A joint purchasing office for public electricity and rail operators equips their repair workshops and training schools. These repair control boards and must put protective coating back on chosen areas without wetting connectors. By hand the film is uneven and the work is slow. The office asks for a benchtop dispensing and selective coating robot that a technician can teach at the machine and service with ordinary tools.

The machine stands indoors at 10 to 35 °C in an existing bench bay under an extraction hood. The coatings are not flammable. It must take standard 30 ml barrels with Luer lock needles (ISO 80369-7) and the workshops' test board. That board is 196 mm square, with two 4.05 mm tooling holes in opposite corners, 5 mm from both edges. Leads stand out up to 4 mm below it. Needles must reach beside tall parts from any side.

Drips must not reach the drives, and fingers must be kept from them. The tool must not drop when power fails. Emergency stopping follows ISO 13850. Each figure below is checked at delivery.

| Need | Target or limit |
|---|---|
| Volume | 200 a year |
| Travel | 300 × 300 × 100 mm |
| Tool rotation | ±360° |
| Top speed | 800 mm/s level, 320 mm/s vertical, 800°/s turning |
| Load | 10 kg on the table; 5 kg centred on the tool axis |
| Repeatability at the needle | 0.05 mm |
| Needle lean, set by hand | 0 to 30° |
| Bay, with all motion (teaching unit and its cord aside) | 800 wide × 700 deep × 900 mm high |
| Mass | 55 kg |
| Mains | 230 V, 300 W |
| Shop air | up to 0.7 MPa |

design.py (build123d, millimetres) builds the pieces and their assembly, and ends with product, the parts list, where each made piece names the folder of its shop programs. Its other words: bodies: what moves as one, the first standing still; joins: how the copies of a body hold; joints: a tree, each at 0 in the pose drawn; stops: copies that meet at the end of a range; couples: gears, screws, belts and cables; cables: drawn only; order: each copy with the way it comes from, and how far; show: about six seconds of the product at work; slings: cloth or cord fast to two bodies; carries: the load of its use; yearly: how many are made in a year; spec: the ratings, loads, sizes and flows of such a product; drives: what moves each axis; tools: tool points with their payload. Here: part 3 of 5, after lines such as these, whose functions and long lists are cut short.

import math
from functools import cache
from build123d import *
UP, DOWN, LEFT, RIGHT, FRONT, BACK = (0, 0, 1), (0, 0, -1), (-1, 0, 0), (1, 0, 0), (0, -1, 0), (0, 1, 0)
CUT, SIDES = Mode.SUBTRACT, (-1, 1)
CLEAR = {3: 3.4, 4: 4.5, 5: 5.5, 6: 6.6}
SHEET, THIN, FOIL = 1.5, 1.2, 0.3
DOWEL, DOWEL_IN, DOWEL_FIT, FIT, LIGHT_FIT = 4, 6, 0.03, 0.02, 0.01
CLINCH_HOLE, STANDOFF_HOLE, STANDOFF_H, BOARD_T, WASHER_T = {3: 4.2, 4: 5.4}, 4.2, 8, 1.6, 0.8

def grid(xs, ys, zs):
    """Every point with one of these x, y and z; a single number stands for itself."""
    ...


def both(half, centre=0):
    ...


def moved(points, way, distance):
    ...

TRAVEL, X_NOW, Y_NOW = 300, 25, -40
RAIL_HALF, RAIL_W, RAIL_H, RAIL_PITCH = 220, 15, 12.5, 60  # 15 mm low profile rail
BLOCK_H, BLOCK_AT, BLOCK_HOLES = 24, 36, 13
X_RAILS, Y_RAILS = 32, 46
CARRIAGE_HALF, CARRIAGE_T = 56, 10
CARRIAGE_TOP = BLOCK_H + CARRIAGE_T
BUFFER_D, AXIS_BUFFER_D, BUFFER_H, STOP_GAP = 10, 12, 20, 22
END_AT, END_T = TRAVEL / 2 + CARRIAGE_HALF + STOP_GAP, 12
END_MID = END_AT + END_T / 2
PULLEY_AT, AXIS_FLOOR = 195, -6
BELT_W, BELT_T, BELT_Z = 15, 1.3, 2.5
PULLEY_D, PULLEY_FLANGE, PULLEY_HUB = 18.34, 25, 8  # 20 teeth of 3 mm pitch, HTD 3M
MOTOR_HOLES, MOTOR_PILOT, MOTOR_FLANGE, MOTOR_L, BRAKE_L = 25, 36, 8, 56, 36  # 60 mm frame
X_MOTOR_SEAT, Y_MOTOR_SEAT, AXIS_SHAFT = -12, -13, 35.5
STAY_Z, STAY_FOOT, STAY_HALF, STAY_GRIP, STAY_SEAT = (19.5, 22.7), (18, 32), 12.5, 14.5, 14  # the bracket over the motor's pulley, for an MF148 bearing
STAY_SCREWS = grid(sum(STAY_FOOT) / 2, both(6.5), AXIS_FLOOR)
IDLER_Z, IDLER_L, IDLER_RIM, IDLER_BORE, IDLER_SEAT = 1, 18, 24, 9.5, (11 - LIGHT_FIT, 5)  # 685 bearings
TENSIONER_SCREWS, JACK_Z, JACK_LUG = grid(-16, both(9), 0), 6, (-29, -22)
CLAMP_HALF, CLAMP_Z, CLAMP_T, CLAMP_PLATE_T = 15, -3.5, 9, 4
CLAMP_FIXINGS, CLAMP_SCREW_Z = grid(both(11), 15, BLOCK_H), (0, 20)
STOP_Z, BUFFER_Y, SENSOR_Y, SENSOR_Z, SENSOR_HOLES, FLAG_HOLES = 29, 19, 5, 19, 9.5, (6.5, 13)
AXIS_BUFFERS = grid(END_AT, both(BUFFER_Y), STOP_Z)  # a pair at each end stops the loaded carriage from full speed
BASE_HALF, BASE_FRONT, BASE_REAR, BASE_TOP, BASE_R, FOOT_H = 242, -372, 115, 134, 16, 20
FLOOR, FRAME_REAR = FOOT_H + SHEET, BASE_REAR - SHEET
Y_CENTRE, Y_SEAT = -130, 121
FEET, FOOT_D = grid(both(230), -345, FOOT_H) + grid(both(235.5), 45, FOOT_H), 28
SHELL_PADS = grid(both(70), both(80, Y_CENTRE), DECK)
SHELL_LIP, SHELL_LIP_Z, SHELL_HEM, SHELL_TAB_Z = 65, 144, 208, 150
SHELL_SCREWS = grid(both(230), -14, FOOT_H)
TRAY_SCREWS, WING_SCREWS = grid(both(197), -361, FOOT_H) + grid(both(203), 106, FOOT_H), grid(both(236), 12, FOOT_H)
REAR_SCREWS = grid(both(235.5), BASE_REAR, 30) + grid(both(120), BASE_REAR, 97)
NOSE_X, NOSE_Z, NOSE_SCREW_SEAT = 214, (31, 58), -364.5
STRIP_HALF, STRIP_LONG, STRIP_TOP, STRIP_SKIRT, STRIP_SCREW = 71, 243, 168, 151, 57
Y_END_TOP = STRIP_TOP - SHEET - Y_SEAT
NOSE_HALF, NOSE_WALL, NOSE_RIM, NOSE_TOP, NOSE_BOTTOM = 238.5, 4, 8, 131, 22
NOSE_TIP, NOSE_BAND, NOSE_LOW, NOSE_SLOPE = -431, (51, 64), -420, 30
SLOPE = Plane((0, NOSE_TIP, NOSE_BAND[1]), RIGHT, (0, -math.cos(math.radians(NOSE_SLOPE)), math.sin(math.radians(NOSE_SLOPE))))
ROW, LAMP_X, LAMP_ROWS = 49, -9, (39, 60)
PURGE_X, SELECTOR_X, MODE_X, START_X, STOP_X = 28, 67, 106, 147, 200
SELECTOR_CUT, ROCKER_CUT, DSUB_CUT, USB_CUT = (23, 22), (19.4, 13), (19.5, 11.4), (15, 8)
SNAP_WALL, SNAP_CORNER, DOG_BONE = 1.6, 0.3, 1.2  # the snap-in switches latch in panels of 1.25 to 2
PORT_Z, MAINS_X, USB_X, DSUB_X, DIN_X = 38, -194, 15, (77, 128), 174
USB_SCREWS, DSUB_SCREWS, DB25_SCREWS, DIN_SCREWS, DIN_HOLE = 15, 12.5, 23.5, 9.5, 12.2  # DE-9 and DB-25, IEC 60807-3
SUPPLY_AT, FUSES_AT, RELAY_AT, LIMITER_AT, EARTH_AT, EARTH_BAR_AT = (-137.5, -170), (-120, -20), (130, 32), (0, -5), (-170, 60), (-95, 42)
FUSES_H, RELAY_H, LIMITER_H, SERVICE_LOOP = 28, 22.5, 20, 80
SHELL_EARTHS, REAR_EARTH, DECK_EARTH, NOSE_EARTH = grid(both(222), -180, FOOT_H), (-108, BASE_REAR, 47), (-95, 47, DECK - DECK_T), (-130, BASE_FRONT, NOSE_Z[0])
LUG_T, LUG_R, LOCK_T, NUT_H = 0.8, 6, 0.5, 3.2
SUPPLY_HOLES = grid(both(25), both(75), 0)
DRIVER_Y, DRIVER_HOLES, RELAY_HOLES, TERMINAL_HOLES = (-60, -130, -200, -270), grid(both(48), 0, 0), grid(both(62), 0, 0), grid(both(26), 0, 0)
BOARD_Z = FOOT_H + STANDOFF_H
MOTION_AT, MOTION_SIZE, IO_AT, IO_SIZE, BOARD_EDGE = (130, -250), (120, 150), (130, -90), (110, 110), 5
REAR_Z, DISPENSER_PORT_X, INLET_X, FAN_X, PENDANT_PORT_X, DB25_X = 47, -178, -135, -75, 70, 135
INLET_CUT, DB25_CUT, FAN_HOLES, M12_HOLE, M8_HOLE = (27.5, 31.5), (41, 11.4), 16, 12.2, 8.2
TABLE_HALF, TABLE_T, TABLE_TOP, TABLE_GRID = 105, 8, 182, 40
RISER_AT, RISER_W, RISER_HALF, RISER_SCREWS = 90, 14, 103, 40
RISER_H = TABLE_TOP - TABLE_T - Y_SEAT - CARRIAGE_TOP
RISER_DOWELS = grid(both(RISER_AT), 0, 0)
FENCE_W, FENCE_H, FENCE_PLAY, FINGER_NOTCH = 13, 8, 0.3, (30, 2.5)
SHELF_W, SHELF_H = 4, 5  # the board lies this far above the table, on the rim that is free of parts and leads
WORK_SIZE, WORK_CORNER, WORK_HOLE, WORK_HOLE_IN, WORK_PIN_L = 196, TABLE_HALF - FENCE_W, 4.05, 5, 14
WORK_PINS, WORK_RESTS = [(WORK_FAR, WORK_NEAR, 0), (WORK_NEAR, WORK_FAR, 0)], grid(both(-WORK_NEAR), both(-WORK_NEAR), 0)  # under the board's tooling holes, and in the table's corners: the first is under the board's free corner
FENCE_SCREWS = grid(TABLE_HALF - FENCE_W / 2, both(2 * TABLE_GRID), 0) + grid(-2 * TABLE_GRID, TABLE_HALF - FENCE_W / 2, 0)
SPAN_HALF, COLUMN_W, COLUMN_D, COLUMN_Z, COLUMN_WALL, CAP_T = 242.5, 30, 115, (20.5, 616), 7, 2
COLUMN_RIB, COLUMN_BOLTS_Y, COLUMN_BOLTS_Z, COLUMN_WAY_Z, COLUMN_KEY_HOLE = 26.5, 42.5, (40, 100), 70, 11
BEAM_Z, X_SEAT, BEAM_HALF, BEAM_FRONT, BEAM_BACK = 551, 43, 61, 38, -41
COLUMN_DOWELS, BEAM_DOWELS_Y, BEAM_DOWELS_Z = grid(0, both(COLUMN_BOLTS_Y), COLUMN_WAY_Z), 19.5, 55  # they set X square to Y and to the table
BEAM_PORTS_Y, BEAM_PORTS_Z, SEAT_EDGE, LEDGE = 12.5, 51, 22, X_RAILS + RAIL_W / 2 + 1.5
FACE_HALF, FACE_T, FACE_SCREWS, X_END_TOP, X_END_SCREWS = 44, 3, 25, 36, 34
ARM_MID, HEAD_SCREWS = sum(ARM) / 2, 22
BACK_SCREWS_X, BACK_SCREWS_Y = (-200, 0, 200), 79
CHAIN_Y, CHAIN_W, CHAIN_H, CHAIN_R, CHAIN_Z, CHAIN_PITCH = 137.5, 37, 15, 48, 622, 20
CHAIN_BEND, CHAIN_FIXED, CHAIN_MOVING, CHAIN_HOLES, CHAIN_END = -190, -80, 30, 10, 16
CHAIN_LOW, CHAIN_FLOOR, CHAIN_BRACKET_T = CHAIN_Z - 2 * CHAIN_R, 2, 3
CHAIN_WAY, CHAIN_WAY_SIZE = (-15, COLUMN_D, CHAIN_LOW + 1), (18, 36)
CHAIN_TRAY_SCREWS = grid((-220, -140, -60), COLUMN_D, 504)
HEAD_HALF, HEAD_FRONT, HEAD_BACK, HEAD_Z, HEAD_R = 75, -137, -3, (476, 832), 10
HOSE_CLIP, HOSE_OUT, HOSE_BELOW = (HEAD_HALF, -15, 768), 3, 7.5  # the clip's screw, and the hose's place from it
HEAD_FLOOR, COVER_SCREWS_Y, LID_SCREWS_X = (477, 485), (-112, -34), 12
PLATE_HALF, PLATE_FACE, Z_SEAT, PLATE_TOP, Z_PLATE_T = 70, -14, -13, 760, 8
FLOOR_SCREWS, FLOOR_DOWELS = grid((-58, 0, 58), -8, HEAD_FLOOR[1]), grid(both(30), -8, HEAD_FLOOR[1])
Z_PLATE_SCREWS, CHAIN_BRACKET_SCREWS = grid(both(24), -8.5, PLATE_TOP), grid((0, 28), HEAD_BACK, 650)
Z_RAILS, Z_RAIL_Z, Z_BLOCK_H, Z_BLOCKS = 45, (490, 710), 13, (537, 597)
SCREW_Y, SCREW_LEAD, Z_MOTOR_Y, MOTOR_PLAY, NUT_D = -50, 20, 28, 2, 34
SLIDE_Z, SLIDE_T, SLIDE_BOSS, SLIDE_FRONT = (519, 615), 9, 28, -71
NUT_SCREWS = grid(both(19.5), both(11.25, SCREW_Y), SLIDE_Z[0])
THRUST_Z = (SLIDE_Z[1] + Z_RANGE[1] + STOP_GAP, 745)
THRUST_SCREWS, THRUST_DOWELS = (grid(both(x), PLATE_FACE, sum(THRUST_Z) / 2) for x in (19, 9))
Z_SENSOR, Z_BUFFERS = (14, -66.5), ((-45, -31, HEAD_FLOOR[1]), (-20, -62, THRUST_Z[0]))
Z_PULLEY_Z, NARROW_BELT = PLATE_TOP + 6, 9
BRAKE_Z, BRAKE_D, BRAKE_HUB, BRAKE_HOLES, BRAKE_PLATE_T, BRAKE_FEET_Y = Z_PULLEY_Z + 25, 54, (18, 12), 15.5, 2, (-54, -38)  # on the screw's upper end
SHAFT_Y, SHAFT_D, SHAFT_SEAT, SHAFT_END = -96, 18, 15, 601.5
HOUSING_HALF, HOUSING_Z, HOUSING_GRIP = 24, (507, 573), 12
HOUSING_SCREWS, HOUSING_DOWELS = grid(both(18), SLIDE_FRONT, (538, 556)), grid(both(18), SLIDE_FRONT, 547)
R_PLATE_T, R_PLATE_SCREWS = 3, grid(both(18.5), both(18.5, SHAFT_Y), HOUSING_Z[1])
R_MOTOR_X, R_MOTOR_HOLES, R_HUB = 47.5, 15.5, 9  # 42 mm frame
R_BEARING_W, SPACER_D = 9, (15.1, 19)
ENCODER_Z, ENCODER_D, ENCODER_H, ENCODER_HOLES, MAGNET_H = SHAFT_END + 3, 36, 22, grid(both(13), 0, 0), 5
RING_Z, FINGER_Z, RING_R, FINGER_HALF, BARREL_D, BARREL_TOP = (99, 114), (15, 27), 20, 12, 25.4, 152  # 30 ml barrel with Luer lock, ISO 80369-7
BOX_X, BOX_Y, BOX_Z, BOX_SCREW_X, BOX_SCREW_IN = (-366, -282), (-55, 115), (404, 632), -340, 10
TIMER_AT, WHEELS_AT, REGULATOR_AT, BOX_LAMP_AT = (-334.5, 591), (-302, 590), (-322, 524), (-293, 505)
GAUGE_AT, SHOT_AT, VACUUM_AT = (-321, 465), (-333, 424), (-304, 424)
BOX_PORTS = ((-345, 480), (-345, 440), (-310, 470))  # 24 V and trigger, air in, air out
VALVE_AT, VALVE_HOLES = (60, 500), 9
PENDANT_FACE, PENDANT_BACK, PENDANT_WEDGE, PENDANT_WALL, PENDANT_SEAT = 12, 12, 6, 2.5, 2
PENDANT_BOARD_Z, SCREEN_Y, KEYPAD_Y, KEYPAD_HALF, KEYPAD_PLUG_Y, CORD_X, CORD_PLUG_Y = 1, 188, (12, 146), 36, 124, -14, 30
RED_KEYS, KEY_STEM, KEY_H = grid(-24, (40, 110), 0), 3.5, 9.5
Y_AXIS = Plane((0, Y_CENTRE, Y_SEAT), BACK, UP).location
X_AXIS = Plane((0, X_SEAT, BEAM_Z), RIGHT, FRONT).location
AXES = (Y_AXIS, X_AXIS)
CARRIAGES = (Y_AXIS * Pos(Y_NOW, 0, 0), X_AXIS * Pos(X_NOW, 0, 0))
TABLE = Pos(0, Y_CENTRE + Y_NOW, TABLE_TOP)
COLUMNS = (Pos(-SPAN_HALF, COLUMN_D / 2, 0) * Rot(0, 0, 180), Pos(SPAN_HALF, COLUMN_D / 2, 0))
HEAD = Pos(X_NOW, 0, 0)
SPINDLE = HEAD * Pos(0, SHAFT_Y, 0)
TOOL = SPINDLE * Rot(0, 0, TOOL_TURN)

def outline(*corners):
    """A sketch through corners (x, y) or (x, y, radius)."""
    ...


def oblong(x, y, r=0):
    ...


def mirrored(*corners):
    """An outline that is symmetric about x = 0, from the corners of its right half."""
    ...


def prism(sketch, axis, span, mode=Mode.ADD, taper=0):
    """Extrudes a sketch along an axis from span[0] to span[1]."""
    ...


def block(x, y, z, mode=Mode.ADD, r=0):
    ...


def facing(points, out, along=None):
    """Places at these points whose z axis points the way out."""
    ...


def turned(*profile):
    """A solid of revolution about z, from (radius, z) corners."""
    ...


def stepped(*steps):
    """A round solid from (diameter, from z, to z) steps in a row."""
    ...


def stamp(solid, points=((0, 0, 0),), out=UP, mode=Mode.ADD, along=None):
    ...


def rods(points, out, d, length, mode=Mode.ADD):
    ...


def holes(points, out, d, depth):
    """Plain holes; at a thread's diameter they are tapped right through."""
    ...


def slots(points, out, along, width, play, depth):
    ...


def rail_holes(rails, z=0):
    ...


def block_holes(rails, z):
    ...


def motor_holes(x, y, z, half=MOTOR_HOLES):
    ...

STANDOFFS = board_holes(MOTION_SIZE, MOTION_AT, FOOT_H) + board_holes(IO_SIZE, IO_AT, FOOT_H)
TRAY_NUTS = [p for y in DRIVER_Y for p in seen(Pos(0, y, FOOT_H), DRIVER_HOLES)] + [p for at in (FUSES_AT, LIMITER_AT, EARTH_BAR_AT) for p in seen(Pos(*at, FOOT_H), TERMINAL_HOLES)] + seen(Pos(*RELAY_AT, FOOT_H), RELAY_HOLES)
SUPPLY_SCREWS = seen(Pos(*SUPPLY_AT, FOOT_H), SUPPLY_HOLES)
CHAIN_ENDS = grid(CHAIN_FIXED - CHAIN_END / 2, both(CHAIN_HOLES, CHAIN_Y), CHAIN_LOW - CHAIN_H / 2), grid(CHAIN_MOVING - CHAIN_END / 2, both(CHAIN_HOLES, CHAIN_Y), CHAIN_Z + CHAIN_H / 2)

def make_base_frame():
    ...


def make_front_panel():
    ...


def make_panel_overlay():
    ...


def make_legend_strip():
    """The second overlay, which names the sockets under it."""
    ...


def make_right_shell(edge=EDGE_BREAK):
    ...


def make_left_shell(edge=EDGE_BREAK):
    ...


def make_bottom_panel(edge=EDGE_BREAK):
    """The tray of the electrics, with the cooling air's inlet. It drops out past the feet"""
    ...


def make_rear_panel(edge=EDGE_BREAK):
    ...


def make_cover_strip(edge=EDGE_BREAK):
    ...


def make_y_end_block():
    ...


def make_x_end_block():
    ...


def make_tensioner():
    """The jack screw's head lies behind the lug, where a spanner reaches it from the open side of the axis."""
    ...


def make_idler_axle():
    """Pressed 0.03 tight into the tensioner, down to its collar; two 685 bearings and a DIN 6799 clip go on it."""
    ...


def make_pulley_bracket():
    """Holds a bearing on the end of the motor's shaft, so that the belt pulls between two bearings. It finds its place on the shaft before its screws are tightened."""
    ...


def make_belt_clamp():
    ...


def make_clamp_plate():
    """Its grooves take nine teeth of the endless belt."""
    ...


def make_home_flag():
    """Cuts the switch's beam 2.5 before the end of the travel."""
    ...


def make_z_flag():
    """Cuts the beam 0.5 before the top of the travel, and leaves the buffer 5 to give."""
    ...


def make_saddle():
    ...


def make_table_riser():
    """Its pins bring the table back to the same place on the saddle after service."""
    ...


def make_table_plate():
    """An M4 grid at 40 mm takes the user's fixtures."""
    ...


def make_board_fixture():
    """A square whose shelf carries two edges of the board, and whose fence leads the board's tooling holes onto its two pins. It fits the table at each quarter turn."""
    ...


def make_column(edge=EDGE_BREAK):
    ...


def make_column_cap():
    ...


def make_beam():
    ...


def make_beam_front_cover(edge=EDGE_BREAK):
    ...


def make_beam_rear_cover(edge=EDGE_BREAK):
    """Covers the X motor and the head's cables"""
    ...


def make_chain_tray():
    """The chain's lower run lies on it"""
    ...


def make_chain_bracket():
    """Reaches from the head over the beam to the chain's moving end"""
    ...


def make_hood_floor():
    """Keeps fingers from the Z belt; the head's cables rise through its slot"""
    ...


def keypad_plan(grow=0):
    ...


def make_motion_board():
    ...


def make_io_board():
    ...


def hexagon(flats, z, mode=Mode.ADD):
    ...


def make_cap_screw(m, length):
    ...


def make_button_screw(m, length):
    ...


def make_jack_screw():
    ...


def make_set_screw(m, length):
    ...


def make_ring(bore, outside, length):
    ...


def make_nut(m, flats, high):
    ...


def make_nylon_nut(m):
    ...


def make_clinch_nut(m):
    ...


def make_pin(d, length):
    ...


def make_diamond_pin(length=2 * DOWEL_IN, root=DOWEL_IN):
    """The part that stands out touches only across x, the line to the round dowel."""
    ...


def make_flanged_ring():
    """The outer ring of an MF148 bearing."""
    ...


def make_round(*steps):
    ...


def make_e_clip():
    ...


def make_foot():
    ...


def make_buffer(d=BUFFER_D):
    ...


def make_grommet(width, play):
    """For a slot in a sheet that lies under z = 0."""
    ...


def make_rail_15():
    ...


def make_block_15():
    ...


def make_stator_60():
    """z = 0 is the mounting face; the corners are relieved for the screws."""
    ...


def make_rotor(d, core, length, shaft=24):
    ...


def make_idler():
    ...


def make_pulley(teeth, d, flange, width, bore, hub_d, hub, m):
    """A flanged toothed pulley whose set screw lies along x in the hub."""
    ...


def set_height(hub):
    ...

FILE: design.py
@cache
def make_belt(d1, d2, centres, thick, width):
    """Its back, from a pulley at the origin to one on the x axis; its teeth are left off"""
    lean = math.asin((d1 - d2) / 2 / centres)
    with BuildPart() as part:
        for grow, mode in ((thick, Mode.ADD), (0, CUT)):
            (a, b), (c, d) = [(x + (size / 2 + grow) * math.sin(lean), (size / 2 + grow) * math.cos(lean)) for x, size in ((0, d1), (centres, d2))]
            with BuildSketch():
                with BuildLine():
                    ThreePointArc((a, b), (-d1 / 2 - grow, 0), (a, -b))
                    Line((a, -b), (c, -d))
                    ThreePointArc((c, -d), (centres + d2 / 2 + grow, 0), (c, d))
                    Line((c, d), (a, b))
                make_face()
            extrude(amount=width, mode=mode)
    return part.part


@cache
def make_ball_screw():
    """15 x 20, with its ends ready machined; its groove is left off"""
    top = THRUST_Z[1]
    with BuildPart() as part:
        add(stepped((8, HEAD_FLOOR[1] - 5.5, HEAD_FLOOR[1] + 1), (15, HEAD_FLOOR[1] + 1, top - 16), (10, top - 16, top + 10), (8, top + 10, BRAKE_Z + 8)))
        block((3.5, 8), both(8), (Z_PULLEY_Z, BRAKE_Z + 8), CUT)
    return part.part


@cache
def make_ball_nut():
    with BuildPart() as part:
        rods([(0, 0, 0)], DOWN, 57, 10)
        block(both(30), both(NUT_D / 2 + 1), (-10, 0), Mode.INTERSECT)
        rods([(0, 0, 0)], UP, NUT_D - 0.04, 35)
        holes([(x, y - SCREW_Y, 0) for x, y, _ in NUT_SCREWS], UP, CLEAR[5], 10)
        holes([(0, 0, 35)], UP, 15.06, 45)
    return part.part


@cache
def make_home_switch():
    """Stands on its base; the beam crosses the slot 10.5 up."""
    with BuildPart() as part:
        block(both(13), both(4), (0, 3), r=2)
        block(both(6.2), both(4), (3, 13))
        block(both(2.5), both(4), (3, 13), CUT)
        holes(grid(both(SENSOR_HOLES), 0, 3), UP, 3.2, 3)
    return part.part


@cache
def make_axis_switch():
    """Lies flat, so that the flag passes right through its slot; the beam crosses it 3.5 up."""
    with BuildPart() as part:
        block(both(12.7), both(3.5), (0, 3), r=2)
        block(both(6.5), (-3.5, 13.5), (0, 7))
        block(both(2.5), (4.5, 13.5), (0, 7), CUT)
        holes(grid(both(SENSOR_HOLES), 0, 3), UP, 3.2, 3)
    return part.part


@cache
def make_encoder():
    """z = 0 is its mounting face; it reads the magnet across a gap of 1."""
    with BuildPart() as part:
        add(stepped((ENCODER_D, 0, ENCODER_H)))
        holes([(0, 0, 0)], DOWN, 16, SHAFT_END + MAGNET_H + 1 - ENCODER_Z)
        holes(ENCODER_HOLES, DOWN, 3, 6)
    return part.part


@cache
def make_chain():
    """Side plates and cross bars of the links. The last link at each end has a pin on each side that snaps into the end bracket."""
    half, side = CHAIN_H / 2, both(CHAIN_W / 2, CHAIN_Y)
    pins = ((CHAIN_FIXED - CHAIN_END - half, CHAIN_LOW), (CHAIN_MOVING + X_NOW - CHAIN_END - half, CHAIN_Z))
    fixed, end = (x + half - 0.5 for x, _ in pins)

    def band(reach):
        with BuildSketch() as sketch:
            for radius, mode in ((CHAIN_R + reach, Mode.ADD), (CHAIN_R - reach, CUT)):
                with Locations((CHAIN_BEND, CHAIN_Z - CHAIN_R)):
                    Circle(radius, mode=mode)
                add(oblong((CHAIN_BEND, end), both(radius, CHAIN_Z - CHAIN_R)), mode=mode)
            add(oblong((fixed, end), (CHAIN_LOW - CHAIN_H, CHAIN_Z - CHAIN_R)), mode=CUT)
        return sketch.sketch

    turn = round(math.pi * CHAIN_R / CHAIN_PITCH)
    links = [Pos(x, CHAIN_Y, CHAIN_Z) for x in range(CHAIN_BEND + CHAIN_PITCH // 2, int(end) - CHAIN_PITCH, CHAIN_PITCH)]
    links += [Pos(x, CHAIN_Y, CHAIN_LOW) * Rot(0, 180, 0) for x in range(CHAIN_BEND + CHAIN_PITCH // 2, int(fixed) - CHAIN_PITCH, CHAIN_PITCH)]
    links += [Pos(CHAIN_BEND, CHAIN_Y, CHAIN_Z - CHAIN_R) * Rot(0, -180 * (k + 0.5) / turn, 0) * Pos(0, 0, CHAIN_R) for k in range(turn)]
    with BuildPart() as gap:
        Box(10, CHAIN_W - 5, CHAIN_H + 2)
        prism(outline((0, -2), (2.5, -half - 1), (-2.5, -half - 1)), "y", both(CHAIN_W))
    with BuildPart() as part:
        prism(band(half), "y", side)
        prism(band(half - 2), "y", both(CHAIN_W / 2 - 2.5, CHAIN_Y), CUT)
        with Locations(*links):
            add(gap.part, mode=CUT)
        for (x, z), s in ((pin, s) for pin in pins for s in SIDES):
            cheek = CHAIN_Y + s * (CHAIN_W / 2 - 1.3)
            block(both(half + 1, x), sorted((cheek, cheek + 2 * s)), both(half, z), CUT)
            rods([(x, cheek, z)], (0, s, 0), 5, 0.7)
    return part.part


@cache
def make_chain_end():
    """z = 0 is the face that is screwed down; the chain lies toward -x, and the cables are tied to the comb."""
    pin = -CHAIN_END - CHAIN_H / 2
    with BuildPart() as part:
        block((-CHAIN_END, 0), both(CHAIN_W / 2), (0, CHAIN_FLOOR))
        for y in range(-12, 13, 8):
            block((0, 7), both(2, y), (0, CHAIN_FLOOR))
            block((7, 10), both(3.2, y), (0, CHAIN_FLOOR))
        for s in SIDES:
            prism(oblong((pin - CHAIN_H / 2, 0), (0, CHAIN_H), 3), "y", (s * CHAIN_W / 2, s * (CHAIN_W / 2 - 1.2)))
        holes(grid(pin, CHAIN_W / 2, CHAIN_H / 2), BACK, 5.1, CHAIN_W)
        holes(grid(-CHAIN_END / 2, both(CHAIN_HOLES), 0), DOWN, CLEAR[3], CHAIN_FLOOR)
    return part.part


@cache
def make_supply():
    with BuildPart() as part:
        block(both(57.5), both(107.5), (0, 30), r=1)
        block(both(45), (-107.5, -92), (18, 30), CUT)
        slots(grid(range(-40, 41, 10), 40, 30), UP, BACK, 4, 80, 1)
        holes(SUPPLY_HOLES, DOWN, 4, 6)
    return part.part


@cache
def make_driver():
    with BuildPart() as part:
        block(both(53), both(28), (0, 3), r=2)
        block(both(43), both(28), (3, 22))
        block(both(38), (-26, -16), (22, 26))
        for y in range(-8, 25, 6):
            block(both(43), both(1.5, y), (16, 22), CUT)
        holes(DRIVER_HOLES, DOWN, CLEAR[3], 3)
    return part.part


@cache
def make_relay():
    """A 22.5 mm module, lying on its side on two mounting lugs."""
    with BuildPart() as part:
        block(both(67), both(6), (0, 3), r=3)
        block(both(57), both(49.5), (0, RELAY_H), r=1)
        holes(RELAY_HOLES, DOWN, CLEAR[3], 3)
    return part.part


@cache
def make_terminal_box(high):
    """The fuse block and the inrush limiter, with their terminals on top."""
    with BuildPart() as part:
        block(both(31), both(10), (0, 3), r=3)
        block(both(21), both(17), (0, high), r=1)
        holes(TERMINAL_HOLES, DOWN, CLEAR[3], 3)
    return part.part


@cache
def make_earth_bar():
    with BuildPart() as part:
        block(both(31), both(4.5), (0, 3), r=2)
        block(both(22), both(4.5), (3, 12))
        rods(grid(range(-18, 19, 6), -4.5, 8), FRONT, 5, 2)
        holes(TERMINAL_HOLES, DOWN, CLEAR[3], 3)
    return part.part


@cache
def make_fan():
    with BuildPart() as part:
        block(both(20), both(20), (0, 10), r=3)
        stamp(make_ring(20, 38, 8), mode=CUT)
        stamp(make_ring(20, 38, 2), [(0, 0, 8)], mode=CUT)
        for angle in (0, 90):
            add(Rot(0, 0, angle) * extrude(Plane.XY * oblong(both(19.5), both(1)), 2, mode=Mode.PRIVATE))
        holes(grid(both(FAN_HOLES), both(FAN_HOLES), 10), UP, CLEAR[3], 10)
    return part.part


@cache
def make_snap_in(bezel, cut, wall, depth, recess=None):
    """A panel part with a bezel on z = 0 and a sprung wing at each side."""
    half = cut[0] / 2 - 0.1
    with BuildPart() as part:
        block(both(bezel[0] / 2), both(bezel[1] / 2), (0, 2), r=1)
        block(both(half), both(cut[1] / 2 - 0.1), (-depth, 0), r=SNAP_CORNER)
        for s in SIDES:
            prism(outline((s * half, -wall), (s * (half + 0.5), -wall), (s * half, -wall - 4)), "y", both(2.5))
            block(sorted((s * (half - 1), s * (half - 2))), both(3.5), (-wall - 9, -1), CUT)
            for y in both(3):
                block(sorted((s * (half - 2), s * half)), both(0.5, y), (-wall - 9, -1), CUT)
            block(sorted((s * (half - 2), s * half)), both(3.5), (-1.6, -1), CUT)
        if recess:
            block(both(recess[0] / 2), both(recess[1] / 2), (2 - recess[2], 2), CUT)
    return part.part


@cache
def make_rocker():
    with BuildPart() as part:
        prism(outline((-7.5, 0), (7.5, 0), (7.5, 5), (0, 3), (-7.5, 2.6)), "y", both(4.8))
    return part.part


@cache
def make_pad(w, h, t, r=0):
    with BuildPart() as part:
        block(both(w / 2), both(h / 2), (0, t), r=r)
    return part.part


@cache
def make_thumbwheels(count, pitch):
    with BuildPart() as part:
        block(both(count * pitch / 2), both(3), (0, 1))
        for k in range(count):
            block(both(1.8, (k - (count - 1) / 2) * pitch), both(2.6), (1, 2.4))
    return part.part


@cache
def make_threaded(head, thread, length, tail=None):
    """A panel part whose head, (diameter, from z, to z) steps, stands on z = 0 and whose thread points to -z."""
    with BuildPart() as part:
        add(stepped(*([(tail[0], -tail[1], -length)] if tail else []), (thread, -length, 0), *head))
    return part.part


@cache
def make_air_fitting():
    with BuildPart() as part:
        add(make_threaded(((16, 0, 4), (11, 4, 13)), 12, 16))
        holes([(0, 0, 13)], UP, 2.5, 29)
    return part.part


@cache
def make_start_button():
    with BuildPart() as part:
        add(stepped((15, -24, -12), (16, -12, 0)))
        block(both(10.5), both(12), (0, 5), r=1)
    return part.part


@cache
def make_mushroom():
    with BuildPart() as part:
        add(turned((0, 0), (11, 0), (11, 3), (17, 6), (17, 15, 5), (0, 18)))
    return part.part


def d_shell(half, z, mode=Mode.ADD, inset=0):
    prism(mirrored((half - 1.2 - inset, inset - 4, 1.5), (half - inset, 4 - inset, 1.5)), "z", z, mode)


@cache
def make_dsub(screws, hole):
    with BuildPart() as part:
        block(both(screws + 3), both(6.25), (0, 1 if hole > 3 else 3), r=1)
        block(both(screws - 3), both(5.4), (-11, 0), r=2)
        d_shell(screws - 4, (0, 7))
        d_shell(screws - 4, (6, 7), CUT, 0.6)
        holes(grid(both(screws), 0, 3), UP, hole, 3)
    return part.part


@cache
def make_jack_post():
    with BuildPart() as part:
        rods([(0, 0, 0)], DOWN, 3, 5)
        hexagon(4.8, (0, 4.8))
        holes([(0, 0, 4.8)], UP, 2.3, 3.5)
    return part.part


@cache
def make_usb_socket():
    with BuildPart() as part:
        block(both(19), both(5), (-7, 0), r=2)
        block(both(9), both(5), (-22, 0), r=2)
        block(both(7.2), both(3.6), (0, NOSE_WALL), r=1.6)
        block(both(6.2), both(2.5), (-5, NOSE_WALL), CUT)
        holes(grid(both(USB_SCREWS), 0, 0), UP, 3, 6)
    return part.part


@cache
def make_din_socket():
    with BuildPart() as part:
        prism(outline((-19, 0, 3.4), (0, -9.5, 7), (19, 0, 3.4), (0, 9.5, 7)), "z", (0, 1))
        add(stepped((12, -14, 2.5)))
        stamp(make_ring(7, 10, 6), [(0, 0, -3.5)], mode=CUT)
        holes(grid(both(DIN_SCREWS), 0, 1), UP, 3.2, 1)
    return part.part


@cache
def make_round_socket(m):
    with BuildPart() as part:
        add(make_threaded(((m + 4, 0, 3), (m, 3, 11)), m, 10))
    return part.part


@cache
def make_round_plug(m):
    with BuildPart() as part:
        add(stepped((m + 3, 0, 14), (m + 2, 14, 30), (m / 2 + 3, 30, 40)))
        holes([(0, 0, 0)], DOWN, m, 8)
    return part.part


@cache
def make_fluted_knob(d, high, stud=None, bore=None):
    with BuildPart() as part:
        add(turned((0, 0), (d / 2, 0), (d / 2 - 0.5, high, 2), (0, high)))
        with PolarLocations(d / 2 + 0.4, 12):
            Cylinder(d / 18, 2 * high, mode=CUT)
        if stud:
            rods([(0, 0, 0)], DOWN, *stud)
        if bore:
            holes([(0, 0, 0)], DOWN, *bore)
    return part.part


@cache
def make_regulator():
    """Goes in from behind; z = 0 is the inside of the panel."""
    with BuildPart() as part:
        add(stepped((36, -24, 0), (30, 0, 10), (12, 10, 20)))
        block(both(20), both(20), (-48, -24), r=4)
    return part.part


@cache
def make_gauge_case():
    with BuildPart() as part:
        add(stepped((13, -36, -22), (40, -22, 0), (48, 0, 5)))
        holes([(0, 0, 5)], UP, 42, 3)
        rods([(0, 0, 2)], UP, 1.5, 2.2)
    return part.part


@cache
def make_gauge_dial():
    with BuildPart() as part:
        add(make_ring(2.5, 42, 1))
        with Locations((0, 0, 1)):
            with PolarLocations(18, 11, -45, 270, endpoint=True):
                Box(4, 0.6, 0.6, mode=CUT)
    return part.part


@cache
def make_gauge_hand():
    with BuildPart() as part:
        prism(outline((-7, -1.3), (16, -0.4), (16, 0.4), (-7, 1.3)), "z", (0, 0.8))
        add(stepped((4, 0, 1.2)))
        holes([(0, 0, 0)], DOWN, 1.5, 1.2)
    return part.part


@cache
def make_valve():
    with BuildPart() as part:
        block(both(14), both(14), (0, 18), r=1)
        block((14, 46), both(11), (0, 20), r=2)
        holes(grid(0, both(VALVE_HOLES), 0), DOWN, 3, 6)
    return part.part


@cache
def make_barrel():
    r, low = BARREL_D / 2, FINGER_Z[1]
    with BuildPart() as part:
        add(turned((1, low - 8), (5, low - 8), (5, low), (8, low), (r, low + 5), (r, BARREL_TOP), (11.3, BARREL_TOP), (11.3, low + 6), (1, low + 1.5)))
        block(both(22), both(r), (BARREL_TOP - 2, BARREL_TOP), r=8)
        holes([(0, 0, BARREL_TOP)], UP, 22.6, 2)
        holes([(0, 0, low - 8)], DOWN, 7, 6)
    return part.part


@cache
def make_piston():
    with BuildPart() as part:
        add(turned((0, 0), (11.34, 5), (11.34, 16), (10.3, 16), (10.3, 6), (0, 1.5)))
    return part.part


@cache
def make_needle():
    low = FINGER_Z[1]
    with BuildPart() as part:
        add(turned((0.35, 0), (0.55, 0), (0.55, 9), (1.8, 9), (3.5, low - 9), (3.5, low - 2), (1, low - 2), (0.35, 10)))
    return part.part


@cache
def make_adapter():
    """Its claws twist under the barrel's ears; its plug squeezes the O-ring by a sixth. z = 0 is the barrel's top."""
    with BuildPart() as part:
        prism(mirrored((30, -9, 6), (30, 9, 6)), "z", (-5, 5))
        add(stepped((31, -5, 7), (14, 7, 11), (8, 11, 19)))
        block(both(24), both(16), (-2.1, 0), CUT)
        block(both(17), both(16), (-5, 0), CUT)
        add(stepped((22, -13, -10), (19.3, -10, -7.4), (22, -7.4, 0)))
        holes([(0, 0, 19)], UP, 2.5, 32)
    return part.part


@cache
def make_o_ring():
    with BuildPart() as part:
        Torus(10.5, 1)
    return part.part


@cache
def make_hose_clip():
    """A P-clip with its screw's hole at the origin; the hose runs along y."""
    with BuildPart() as part:
        block((-HOSE_BELOW, 4), both(4), (0, 1.6))
        rods([(-HOSE_BELOW, -4, HOSE_OUT)], BACK, 6.2, 8)
        block(both(20), both(5), (-1, 0), CUT)
        holes([(-HOSE_BELOW, 4, HOSE_OUT)], BACK, 4, 8)
        holes([(0, 0, 1.6)], UP, CLEAR[3], 1.6)
    return part.part


@cache
def make_workpiece():
    with BuildPart() as part:
        block(*[(WORK_CORNER - WORK_SIZE, WORK_CORNER)] * 2, (0, BOARD_T))
        holes(WORK_PINS, DOWN, WORK_HOLE, BOARD_T)
    return part.part


@cache
def make_display():
    with BuildPart() as part:
        block(both(40), both(28), (0, PENDANT_FACE - PENDANT_WALL - PENDANT_BOARD_Z - BOARD_T - 0.2))
        block(both(38.6), both(24.6), (0, 8), r=2)
        block(both(35), both(21), (7, 8), CUT)
    return part.part


@cache
def make_keypad():
    digits = grid((-24, -8, 8, 24), (56, 72, 88), 0.5) + grid((-8, 8, 24), 40, 0.5) + grid(-24, (124, 137), 0.5)
    jog = grid(4, (112, 138), 0.5) + grid((-8, 16), 125, 0.5) + grid(27, (116, 134), 0.5)
    with BuildPart() as part:
        prism(keypad_plan(), "z", (0, 0.5))
        stamp(make_pad(12, 10, 0.8, 2), digits)
        stamp(make_pad(9, 9, 0.8, 4), jog)
        holes(moved(RED_KEYS, UP, 0.5), UP, 8, 0.5)
    return part.part


@cache
def make_key_switch():
    with BuildPart() as part:
        block(both(3), both(3), (0, 3.6))
        rods([(0, 0, 0)], UP, KEY_STEM, KEY_H)
    return part.part


@cache
def make_key_cap():
    """z = 0 is the tip of the switch's stem."""
    with BuildPart() as part:
        add(make_ring(KEY_STEM, 6, 3), rotation=(180, 0, 0))
        rods([(0, 0, 0)], UP, 6, 0.5)
        block(both(6), both(6.5), (0.5, 2.1), r=2.5)
    return part.part


@cache
def make_strain_relief():
    ribs = [step for k in range(6) for step in ((8, 16 + 6 * k, 18.5 + 6 * k), (14 - k * 0.7, 18.5 + 6 * k, 22 + 6 * k))]
    with BuildPart() as part:
        add(stepped((12, -PENDANT_WALL - 2, -PENDANT_WALL), (8, -PENDANT_WALL, 0), (14, 0, 16), *ribs))
        holes([(0, 0, 52)], UP, 5, 60)
    return part.part


def laid(points, out, part, along=None, frame=Location()):
    """Copies of a part at these points of a frame, each with its z axis the way out."""
    return [frame * place * part for place in facing(points, out, along)]


def box_front(at, out=0):
    return Plane((at[0], BOX_Y[0] - out, at[1]), RIGHT, FRONT).location


def slope(x, row=ROW, out=0):
    return SLOPE.location * Pos(x, row, FOIL + out)


def port(x, out=0):
    return Plane((x, NOSE_LOW - out, PORT_Z), RIGHT, FRONT).location


def rear(x, out=0):
    return Plane((x, BASE_REAR + out, REAR_Z), LEFT, BACK).location


if __name__ == "__main__":
    cap, button = make_cap_screw, make_button_screw
    rails, motor_seats, end_tops = (Y_RAILS, X_RAILS), (Y_MOTOR_SEAT, X_MOTOR_SEAT), (Y_END_TOP, X_END_TOP)
    ends, end_screws = (Location(), Rot(0, 0, 180)), (Y_RAILS, X_END_SCREWS)
    motors = [axis * Pos(PULLEY_AT, 0, z) for axis, z in zip(AXES, motor_seats)]
    pulleys = [axis * Pos(PULLEY_AT, 0, BELT_Z - 1.5 - PULLEY_HUB) for axis in AXES]
    stays = [axis * Pos(PULLEY_AT, 0, 0) for axis in AXES]
    tensioners = [axis * Pos(-PULLEY_AT, 0, 0) for axis in AXES]
    idler_bearings = [at * Pos(0, 0, z) for at in tensioners for z in (IDLER_Z, IDLER_Z + IDLER_L - 5)]
    axis_switches = [axis * Plane((-END_AT, SENSOR_Y, SENSOR_Z), BACK, RIGHT).location for axis in AXES]
    z_switch = HEAD * Plane((*Z_SENSOR, THRUST_Z[0]), RIGHT, DOWN).location
    flags = [at * Plane((-CARRIAGE_HALF, SENSOR_Y, STOP_Z), FRONT, LEFT).location for at in CARRIAGES] + [HEAD * Plane((*Z_SENSOR, SLIDE_Z[1]), LEFT, UP).location]
    z_rails = [HEAD * Plane((x, Z_SEAT, 0), UP, FRONT).location for x in both(Z_RAILS)]
    z_motor, z_screw = HEAD * Pos(0, Z_MOTOR_Y, PLATE_TOP), HEAD * Pos(0, SCREW_Y, 0)
    z_pulleys = [HEAD * Pos(0, y, Z_PULLEY_Z) for y in (Z_MOTOR_Y, SCREW_Y)]
    thrust_bearings = [z_screw * Pos(0, 0, THRUST_Z[1] - z) for z in (16, 8)]
    r_motor = HEAD * Pos(R_MOTOR_X, SHAFT_Y, HOUSING_Z[1])
    r_bearings = [SPINDLE * Pos(0, 0, z) for z in (HOUSING_Z[0], HOUSING_Z[1] - R_BEARING_W)]
    encoder, hose_clip = SPINDLE * Pos(0, 0, ENCODER_Z), HEAD * Plane(HOSE_CLIP, UP, RIGHT).location
    r_pulley = TOOL * Pos(0, 0, HOUSING_Z[1]) * Rot(0, 0, -90)
    upright, behind = Rot(0, 0, 90), -FOIL - NOSE_WALL
    box_ports = [Plane((x, BOX_Y[1], z), LEFT, BACK).location for x, z in BOX_PORTS]
    m8_sockets = [rear(DISPENSER_PORT_X), box_ports[0]]
    lamps = [slope(LAMP_X, row) for row in LAMP_ROWS] + [box_front(BOX_LAMP_AT)]
    pinned = [(HEAD, grid(0, HEAD_BACK, both(ARM_MID, BEAM_Z)), FRONT, UP), (HEAD, THRUST_DOWELS, FRONT, RIGHT), (HEAD, HOUSING_DOWELS, FRONT, RIGHT), (HEAD, FLOOR_DOWELS, DOWN, RIGHT),
              (TABLE, moved(RISER_DOWELS, DOWN, TABLE_T + RISER_H), DOWN, RIGHT), (TABLE, moved(RISER_DOWELS, DOWN, TABLE_T), UP, RIGHT), *[(at, COLUMN_DOWELS, RIGHT, BACK) for at in COLUMNS],
              *[(at, grid(0, s * BEAM_DOWELS_Y, both(BEAM_DOWELS_Z, BEAM_Z)), RIGHT, UP) for s, at in zip(SIDES, COLUMNS)]]
    dowels = [[frame * at for at in facing(moved(points, out, -DOWEL_IN), out, along)] for frame, points, out, along in pinned]
    work_pins = [TABLE * at for at in facing(moved(WORK_PINS, DOWN, DOWEL_IN), UP, (1, -1, 0))]
    work, washer = Pos(0, 0, TABLE_TOP + SHELF_H + BOARD_T), make_ring(4.3, 9, WASHER_T)
    r_motor_screws = motor_holes(R_MOTOR_X, SHAFT_Y, HOUSING_Z[1] + R_PLATE_T, R_MOTOR_HOLES)
    earth_studs = facing([(*EARTH_AT, FOOT_H), *SHELL_EARTHS], UP) + facing([REAR_EARTH], FRONT)

    stud_lugs = [at * Pos(0, 0, SHEET) for at in earth_studs] + [earth_studs[0] * Pos(0, 0, SHEET + LUG_T + LOCK_T + NUT_H)]
    screw_lugs = facing([DECK_EARTH], DOWN) + facing([NOSE_EARTH], BACK)
    assembly = Compound(children=[
        Location() * make_base_frame(),  # Base frame-1
        Location() * make_front_panel(),  # Front panel-1
        SLOPE.location * make_panel_overlay(),  # Panel overlay-1
        Plane((0, NOSE_TIP, sum(NOSE_BAND) / 2), RIGHT, FRONT).location * make_legend_strip(),  # Legend strip-1
        Location() * make_left_shell(),  # Left shell-1
        Location() * make_right_shell(),  # Right shell-1
        Location() * make_bottom_panel(),  # Bottom panel-1
        Location() * make_rear_panel(),  # Rear panel-1
        Pos(0, Y_CENTRE, 0) * make_cover_strip(),  # Cover strip-1
        *laid(FEET, UP, make_foot()),  # Foot
        *laid(FEET[2:], UP, make_ring(6.1, 12, SHEET)),  # Foot washer
        *laid(SHELL_PADS, UP, make_buffer()),  # Shell pad
        *laid(grid(both(NOSE_X), NOSE_SCREW_SEAT, NOSE_Z), BACK, cap(5, 16)),  # Front panel screw
        *laid(TRAY_SCREWS + WING_SCREWS + SHELL_SCREWS, DOWN, button(4, 8)),  # Bottom screw
        *laid(REAR_SCREWS, BACK, button(4, 8)),  # Rear panel screw
        *[screw for s in SIDES for screw in laid(grid(s * (SHELL_LIP + SHEET), both(END_MID, Y_CENTRE), SHELL_TAB_Z), (s, 0, 0), button(3, 6))],  # Shell screw
        *laid(grid(both(STRIP_SCREW), both(END_MID, Y_CENTRE), STRIP_TOP), UP, button(3, 6)),  # Strip screw
        # controls
        *[at * make_threaded(((8, 0, 1.5), (5, 1.5, 3.5)), 6, 10, (5, 16)) for at in lamps],  # Lamp
        *[at * Pos(0, 0, z - 3) * make_nut(6, 10, 3) for at, z in zip(lamps, (behind, behind, -THIN))],  # Lamp nut
        *[at * make_threaded(((22, 0, 5),), 16, 12, (15, 24)) for at in (slope(PURGE_X), box_front(SHOT_AT))],  # Purge button
        *[at * make_round((17, 5, 8)) for at in (slope(PURGE_X), box_front(SHOT_AT))],  # Purge cap
        slope(START_X) * make_start_button(),  # Start button-1
        slope(START_X, out=5) * make_pad(18, 21, 3, 1),  # Start cap-1
        *[at * make_nut(16, 19, 3) for at in (slope(PURGE_X, out=behind - 3), slope(START_X, out=behind - 3), box_front(SHOT_AT, -THIN - 3))],  # Button nut
        slope(SELECTOR_X) * make_snap_in((26, 25), SELECTOR_CUT, SNAP_WALL + FOIL, 24, (16, 6, 1.5)),  # Program selector-1
        slope(SELECTOR_X, out=0.5) * make_thumbwheels(2, 8),  # Selector wheels-1
        slope(MODE_X) * upright * make_snap_in((21, 15), ROCKER_CUT, SNAP_WALL + FOIL, 17, (15, 9.6, 2)),  # Mode switch-1
        slope(MODE_X) * upright * make_rocker(),  # Mode rocker-1
        slope(STOP_X) * make_ring(22.3, 46, 1),  # Stop collar-1
        slope(STOP_X, out=1) * make_threaded(((29, 0, 8),), 22, 14, (21, 26)),  # Emergency stop button-1
        slope(STOP_X, out=9) * make_mushroom(),  # Emergency stop head-1
        slope(STOP_X, out=behind - 4) * make_nut(22, 26, 4),  # Stop button nut-1
        port(MAINS_X) * make_snap_in((21, 15), ROCKER_CUT, SNAP_WALL, 17, (15, 9.6, 2)),  # Mains switch-1
        port(MAINS_X) * make_rocker(),  # Mains rocker-1
        port(USB_X, -NOSE_WALL) * make_usb_socket(),  # USB socket-1
        *[port(x) * make_dsub(DSUB_SCREWS, 3.2) for x in DSUB_X],  # Serial socket
        port(DIN_X) * make_din_socket(),  # Foot switch socket-1
        *laid(grid(both(USB_SCREWS, USB_X), NOSE_LOW, PORT_Z), FRONT, button(3, 8)),  # USB screw
        *laid(grid(both(DIN_SCREWS, DIN_X), NOSE_LOW - 1, PORT_Z), FRONT, button(3, 6)),  # Socket screw
        *laid(grid([x for at in DSUB_X for x in both(DSUB_SCREWS, at)], NOSE_LOW - 1, PORT_Z), FRONT, make_jack_post()) + laid(grid(both(DB25_SCREWS, DB25_X), BASE_REAR, REAR_Z), BACK, make_jack_post()),  # Jack post
        # electrics
        Pos(*SUPPLY_AT, FLOOR) * make_supply(),  # Power supply-1
        *laid(SUPPLY_SCREWS, DOWN, button(4, 6)),  # Supply screw
        *[Pos(0, y, FLOOR) * make_driver() for y in DRIVER_Y],  # Stepper driver
        Pos(*RELAY_AT, FLOOR) * make_relay(),  # Stop relay-1
        Pos(*FUSES_AT, FLOOR) * make_terminal_box(FUSES_H),  # Fuse block-1
        Pos(*LIMITER_AT, FLOOR) * make_terminal_box(LIMITER_H),  # Inrush limiter-1
        *laid(TRAY_NUTS, DOWN, make_clinch_nut(3)),  # Tray nut
        *laid(moved(TRAY_NUTS, UP, SHEET + 3), UP, button(3, 6)),  # Driver screw
        *laid(STANDOFFS, UP, make_ring(3, STANDOFF_HOLE, STANDOFF_H)),  # Standoff
        Pos(*MOTION_AT, BOARD_Z) * make_motion_board(),  # Motion board-1
        Pos(*IO_AT, BOARD_Z) * make_io_board(),  # IO board-1
        *laid(moved(STANDOFFS, UP, STANDOFF_H + BOARD_T), UP, button(3, 6)),  # Board screw
        Pos(*EARTH_BAR_AT, FLOOR) * make_earth_bar(),  # Earth bar-1
        *[at * make_round((4, 0, 12)) for at in earth_studs],  # Earth stud
        *[at * make_ring(4.3, 2 * LUG_R, LUG_T) for at in stud_lugs + screw_lugs],  # Earth lug
        *[at * Pos(0, 0, LUG_T) * make_ring(4.3, 8, LOCK_T) for at in stud_lugs + screw_lugs],  # Earth washer
        *[at * Pos(0, 0, LUG_T + LOCK_T) * make_nut(4, 7, NUT_H) for at in stud_lugs],  # Earth nut
        *[at * Pos(0, 0, LUG_T + LOCK_T) * button(4, 6) for at in screw_lugs],  # Earth screw
        rear(INLET_X) * make_snap_in((31, 35), INLET_CUT, SHEET, 42, (21, 16, 16)),  # Mains inlet-1
        rear(FAN_X, -SHEET) * Rot(180, 0, 0) * make_fan(),  # Fan-1
        *laid(grid(both(FAN_HOLES, FAN_X), BASE_REAR, both(FAN_HOLES, REAR_Z)), BACK, button(3, 16)),  # Fan screw
        *laid(grid(both(FAN_HOLES, FAN_X), FRAME_REAR - 10, both(FAN_HOLES, REAR_Z)), FRONT, make_nylon_nut(3)),  # Fan nut
        rear(DB25_X, -SHEET - 3) * make_dsub(DB25_SCREWS, 3),  # IO socket-1
        rear(PENDANT_PORT_X) * make_round_socket(12),  # M12 socket-1
        rear(PENDANT_PORT_X, 3) * make_round_plug(12),  # M12 plug-1
        *[at * Pos(0, 0, -t - 3) * make_nut(12, 15, 3) for at, t in zip((rear(PENDANT_PORT_X), *box_ports[1:], box_front(VACUUM_AT)), (SHEET, THIN, THIN, THIN))],  # Panel nut
        *[at * make_round_socket(8) for at in m8_sockets],  # M8 socket
        *[at * Pos(0, 0, 3) * make_round_plug(8) for at in m8_sockets],  # M8 plug
        *[at * Pos(0, 0, -t - 3) * make_nut(8, 11, 3) for at, t in zip(m8_sockets, (SHEET, THIN))],  # M8 nut
        # Y and X drives
        *[axis * Pos(0, y, 0) * make_rail_15() for axis, gap in zip(AXES, rails) for y in both(gap)],  # Rail 15
        *[at * Pos(*p) * make_block_15() for at, gap in zip(CARRIAGES, rails) for p in grid(both(BLOCK_AT), both(gap), 0)],  # Rail block 15
        *[screw for axis, gap in zip(AXES, rails) for screw in laid(rail_holes(gap, RAIL_H - 5.3), UP, cap(4, 16), frame=axis)],  # Rail screw
        *[screw for at, gap in zip(CARRIAGES, rails) for screw in laid(block_holes(gap, CARRIAGE_TOP - 4.5), UP, cap(4, 10), frame=at)],  # Block screw
        *[at * make_stator_60() for at in motors],  # Axis motor
        *[at * make_rotor(8, 36, 34, AXIS_SHAFT) for at in motors],  # Axis rotor
        *[screw for at in motors for screw in laid(motor_holes(0, 0, -MOTOR_FLANGE), DOWN, cap(4, 14), frame=at)],  # Motor screw, thread lock
        *[at * make_pulley(20, PULLEY_D, PULLEY_FLANGE, BELT_W, 8, 18, PULLEY_HUB, 4) for at in pulleys],  # Axis pulley
        *[at * Pos(8.5, 0, set_height(PULLEY_HUB)) * Rot(0, 90, 0) * make_set_screw(4, 5) for at in pulleys + z_pulleys],  # Pulley set screw, thread lock
        *[at * Pos(0, 0, BELT_Z) * make_belt(PULLEY_D, PULLEY_D, 2 * PULLEY_AT, BELT_T, BELT_W) for at in tensioners],  # Axis belt
        *[at * make_pulley_bracket() for at in stays],  # Pulley bracket
        *[at * Pos(0, 0, STAY_Z[0]) * make_ring(8, 10.8, 4) for at in stays],  # Pulley bearing inner
        *[at * Pos(0, 0, STAY_Z[0]) * make_flanged_ring() for at in stays],  # Pulley bearing outer
        *[screw for at in stays for screw in laid(moved(STAY_SCREWS, UP, STAY_GRIP), UP, cap(4, 20), frame=at)],  # Pulley bracket screw, thread lock
        *[at * make_tensioner() for at in tensioners],  # Tensioner
        *[at * make_idler_axle() for at in tensioners],  # Idler axle
        *[at * Pos(0, 0, IDLER_Z) * make_idler() for at in tensioners],  # Idler
        *[at * make_ring(5, 6.9, 5) for at in idler_bearings],  # Idler bearing inner
        *[at * make_ring(7.3, 11, 5) for at in idler_bearings],  # Idler bearing outer
        *[at * Pos(0, 0, IDLER_Z + 5) * make_ring(5.2, 7, IDLER_L - 10) for at in tensioners],  # Idler spacer
        *[at * Pos(0, 0, IDLER_Z + IDLER_L) * make_e_clip() for at in tensioners],  # Idler clip
        *[ring for at in tensioners for ring in laid(TENSIONER_SCREWS, UP, washer, frame=at)],  # Tensioner washer
        *[screw for at in tensioners for screw in laid(moved(TENSIONER_SCREWS, UP, WASHER_T), UP, cap(4, 12), frame=at)],  # Tensioner screw
        *[screw for at in tensioners for screw in laid(grid(JACK_LUG[1], 0, JACK_Z), RIGHT, make_jack_screw(), frame=at)],  # Jack screw, thread lock
        *[at * make_belt_clamp() for at in CARRIAGES],  # Belt clamp
        *[at * make_clamp_plate() for at in CARRIAGES],  # Clamp plate
        *[screw for at in CARRIAGES for screw in laid(grid(0, PULLEY_D / 2 - CLAMP_PLATE_T, CLAMP_SCREW_Z), FRONT, button(3, 12), frame=at)],  # Clamp plate screw, thread lock
        *[screw for at in CARRIAGES for screw in laid(moved(CLAMP_FIXINGS, UP, CARRIAGE_T - 4.5), UP, cap(4, 12), frame=at)],  # Belt clamp screw, thread lock
        *[Y_AXIS * end * make_y_end_block() for end in ends],  # Y end block
        *[X_AXIS * end * make_x_end_block() for end in ends],  # X end block
        *[screw for axis, y in zip(AXES, end_screws) for screw in laid(grid(both(END_MID), both(y), 12), UP, cap(4, 20), frame=axis)],  # End block screw
        *[buffer for axis in AXES for end in ends for buffer in laid(AXIS_BUFFERS, LEFT, make_buffer(AXIS_BUFFER_D), frame=axis * end)],  # Axis buffer
        *laid(Z_BUFFERS[:1], UP, make_buffer(), frame=HEAD) + laid(Z_BUFFERS[1:], DOWN, make_buffer(), frame=HEAD),  # Buffer
        *[at * make_axis_switch() for at in axis_switches],  # Axis home switch
        z_switch * make_home_switch(),  # Home switch-1
        *[at * Pos(x, 0, 3) * button(3, 8) for at in axis_switches + [z_switch] for x in both(SENSOR_HOLES)],  # Home switch screw, thread lock
        *[at * make_home_flag() for at in flags[:2]],  # Home flag
        flags[2] * make_z_flag(),  # Z flag-1
        *[at * Pos(x, 0, 1) * button(3, 6) for at in flags for x in FLAG_HOLES],  # Flag screw, thread lock
        # table
        CARRIAGES[0] * make_saddle(),  # Saddle-1
        *[TABLE * Pos(x, 0, -TABLE_T - RISER_H) * make_table_riser() for x in both(RISER_AT)],  # Table riser
        TABLE * make_table_plate(),  # Table plate-1
        *laid(grid(both(RISER_AT), both(RISER_SCREWS), -5.5), UP, cap(5, 30), frame=TABLE),  # Table screw
        TABLE * make_board_fixture(),  # Board fixture-1
        *laid(moved(FENCE_SCREWS, UP, FENCE_H - 4.5), UP, cap(4, 10), frame=TABLE),  # Fixture screw
        work_pins[0] * make_pin(DOWEL, WORK_PIN_L),  # Board pin-1
        work_pins[1] * make_diamond_pin(WORK_PIN_L, DOWEL_IN + SHELF_H),  # Board diamond pin-1
        *[TABLE * Pos(*at) * make_round((DOWEL, -DOWEL_IN, 0), (6, 0, SHELF_H)) for at in WORK_RESTS],  # Board rest
        TABLE * Pos(0, 0, SHELF_H) * make_workpiece(),  # Workpiece board-1
        *[work * Pos(x, y, 0) * make_pad(24, 18, 5) for x, y in ((-75, -140), (-20, -130), (-5, -232), (-85, -185), (30, -110), (62, -228), (-62, -252), (32, -215), (72, -262), (-50, -160))],  # Workpiece chip
        *[work * Pos(x, y, 0) * make_round((10, 0, 14)) for x, y in ((-76, -96), (-61, -96), (-20, -98), (20, -94), (-78, -225), (-30, -215), (22, -240), (46, -248), (-52, -128), (-14, -255))],  # Workpiece capacitor
        *[work * Pos(x, y, 0) * make_ring(7, 18, 13) for x, y in ((-41, -98), (1, -106))],  # Workpiece choke
        work * Pos(4, -180, 0) * make_pad(44, 32, 9),  # Workpiece heat sink-1
        *[work * Pos(x, y, 0) * make_pad(14, 12, 12, 1) for x, y in ((-91, -102), (-36, -190), (-42, -266))],  # Workpiece terminal
        *[work * Pos(x, y, 0) * make_pad(10, 12, 11, 2) for x, y in ((25, -266), (42, -190))],  # Workpiece jack
        *[work * Pos(x, y, 0) * make_pad(10, 14, 10, 1) for x, y in ((10, -265), (40, -265), (-96, -205), (-96, -152), (-57, -216), (-96, -245))],  # Workpiece socket
        # bridge
        *[at * make_column() for at in COLUMNS],  # Column
        *[screw for at in COLUMNS for screw in laid(grid(COLUMN_WALL, both(COLUMN_BOLTS_Y), COLUMN_BOLTS_Z), RIGHT, cap(6, 20), frame=at)],  # Column bolt
        *[screw for at in COLUMNS for screw in laid(grid(COLUMN_WALL, both(BEAM_PORTS_Y), both(BEAM_PORTS_Z, BEAM_Z)), RIGHT, cap(6, 20), frame=at)],  # Beam bolt
        *[at * Pos(0, 0, COLUMN_Z[1]) * make_column_cap() for at in COLUMNS],  # Column cap
        *[screw for at in COLUMNS for screw in laid(grid(COLUMN_W / 2, both(COLUMN_RIB), COLUMN_Z[1] + CAP_T), UP, button(4, 8), frame=at)],  # Column cap screw
        X_AXIS * make_beam(),  # Beam-1
        X_AXIS * Pos(0, 0, X_END_TOP) * make_beam_front_cover(),  # Beam front cover-1
        *laid(grid(both(END_MID), both(FACE_SCREWS), X_END_TOP + FACE_T), UP, button(3, 8), frame=X_AXIS),  # Front cover screw
        Location() * make_beam_rear_cover(),  # Beam rear cover-1
        *[screw for s in SIDES for screw in laid(grid(BACK_SCREWS_X, BACK_SCREWS_Y, BEAM_Z + s * (BEAM_HALF + THIN)), (0, 0, s), button(3, 6))],  # Rear cover screw
        *laid(moved(CHAIN_TRAY_SCREWS, FRONT, THIN), FRONT, make_clinch_nut(4)),  # Rear cover nut
        *laid([CHAIN_WAY], BACK, make_grommet(*CHAIN_WAY_SIZE), RIGHT),  # Rear cover grommet
        Location() * make_chain_tray(),  # Chain tray-1
        *laid(moved(CHAIN_TRAY_SCREWS, BACK, SHEET), BACK, button(4, 6)),  # Chain tray screw
        Location() * make_chain(),  # Cable chain-1
        Pos(CHAIN_FIXED, CHAIN_Y, CHAIN_LOW - CHAIN_H / 2) * make_chain_end(),  # Chain end-1
        HEAD * Pos(CHAIN_MOVING, CHAIN_Y, CHAIN_Z + CHAIN_H / 2) * Rot(180, 0, 0) * make_chain_end(),  # Chain end-2
        *laid(moved(CHAIN_ENDS[0], UP, CHAIN_FLOOR), UP, button(3, 10)) + laid(moved(CHAIN_ENDS[1], DOWN, CHAIN_FLOOR), DOWN, button(3, 10), frame=HEAD),  # Chain screw
        *laid(moved(CHAIN_ENDS[0], DOWN, SHEET), DOWN, make_nylon_nut(3)) + laid(moved(CHAIN_ENDS[1], UP, CHAIN_BRACKET_T), UP, make_nylon_nut(3), frame=HEAD),  # Chain nut
        HEAD * make_chain_bracket(),  # Chain bracket-1
        *laid(moved(CHAIN_BRACKET_SCREWS, BACK, CHAIN_BRACKET_T), BACK, button(4, 10), frame=HEAD),  # Chain bracket screw, thread lock
        HEAD * make_hood_floor(),  # Hood floor-1
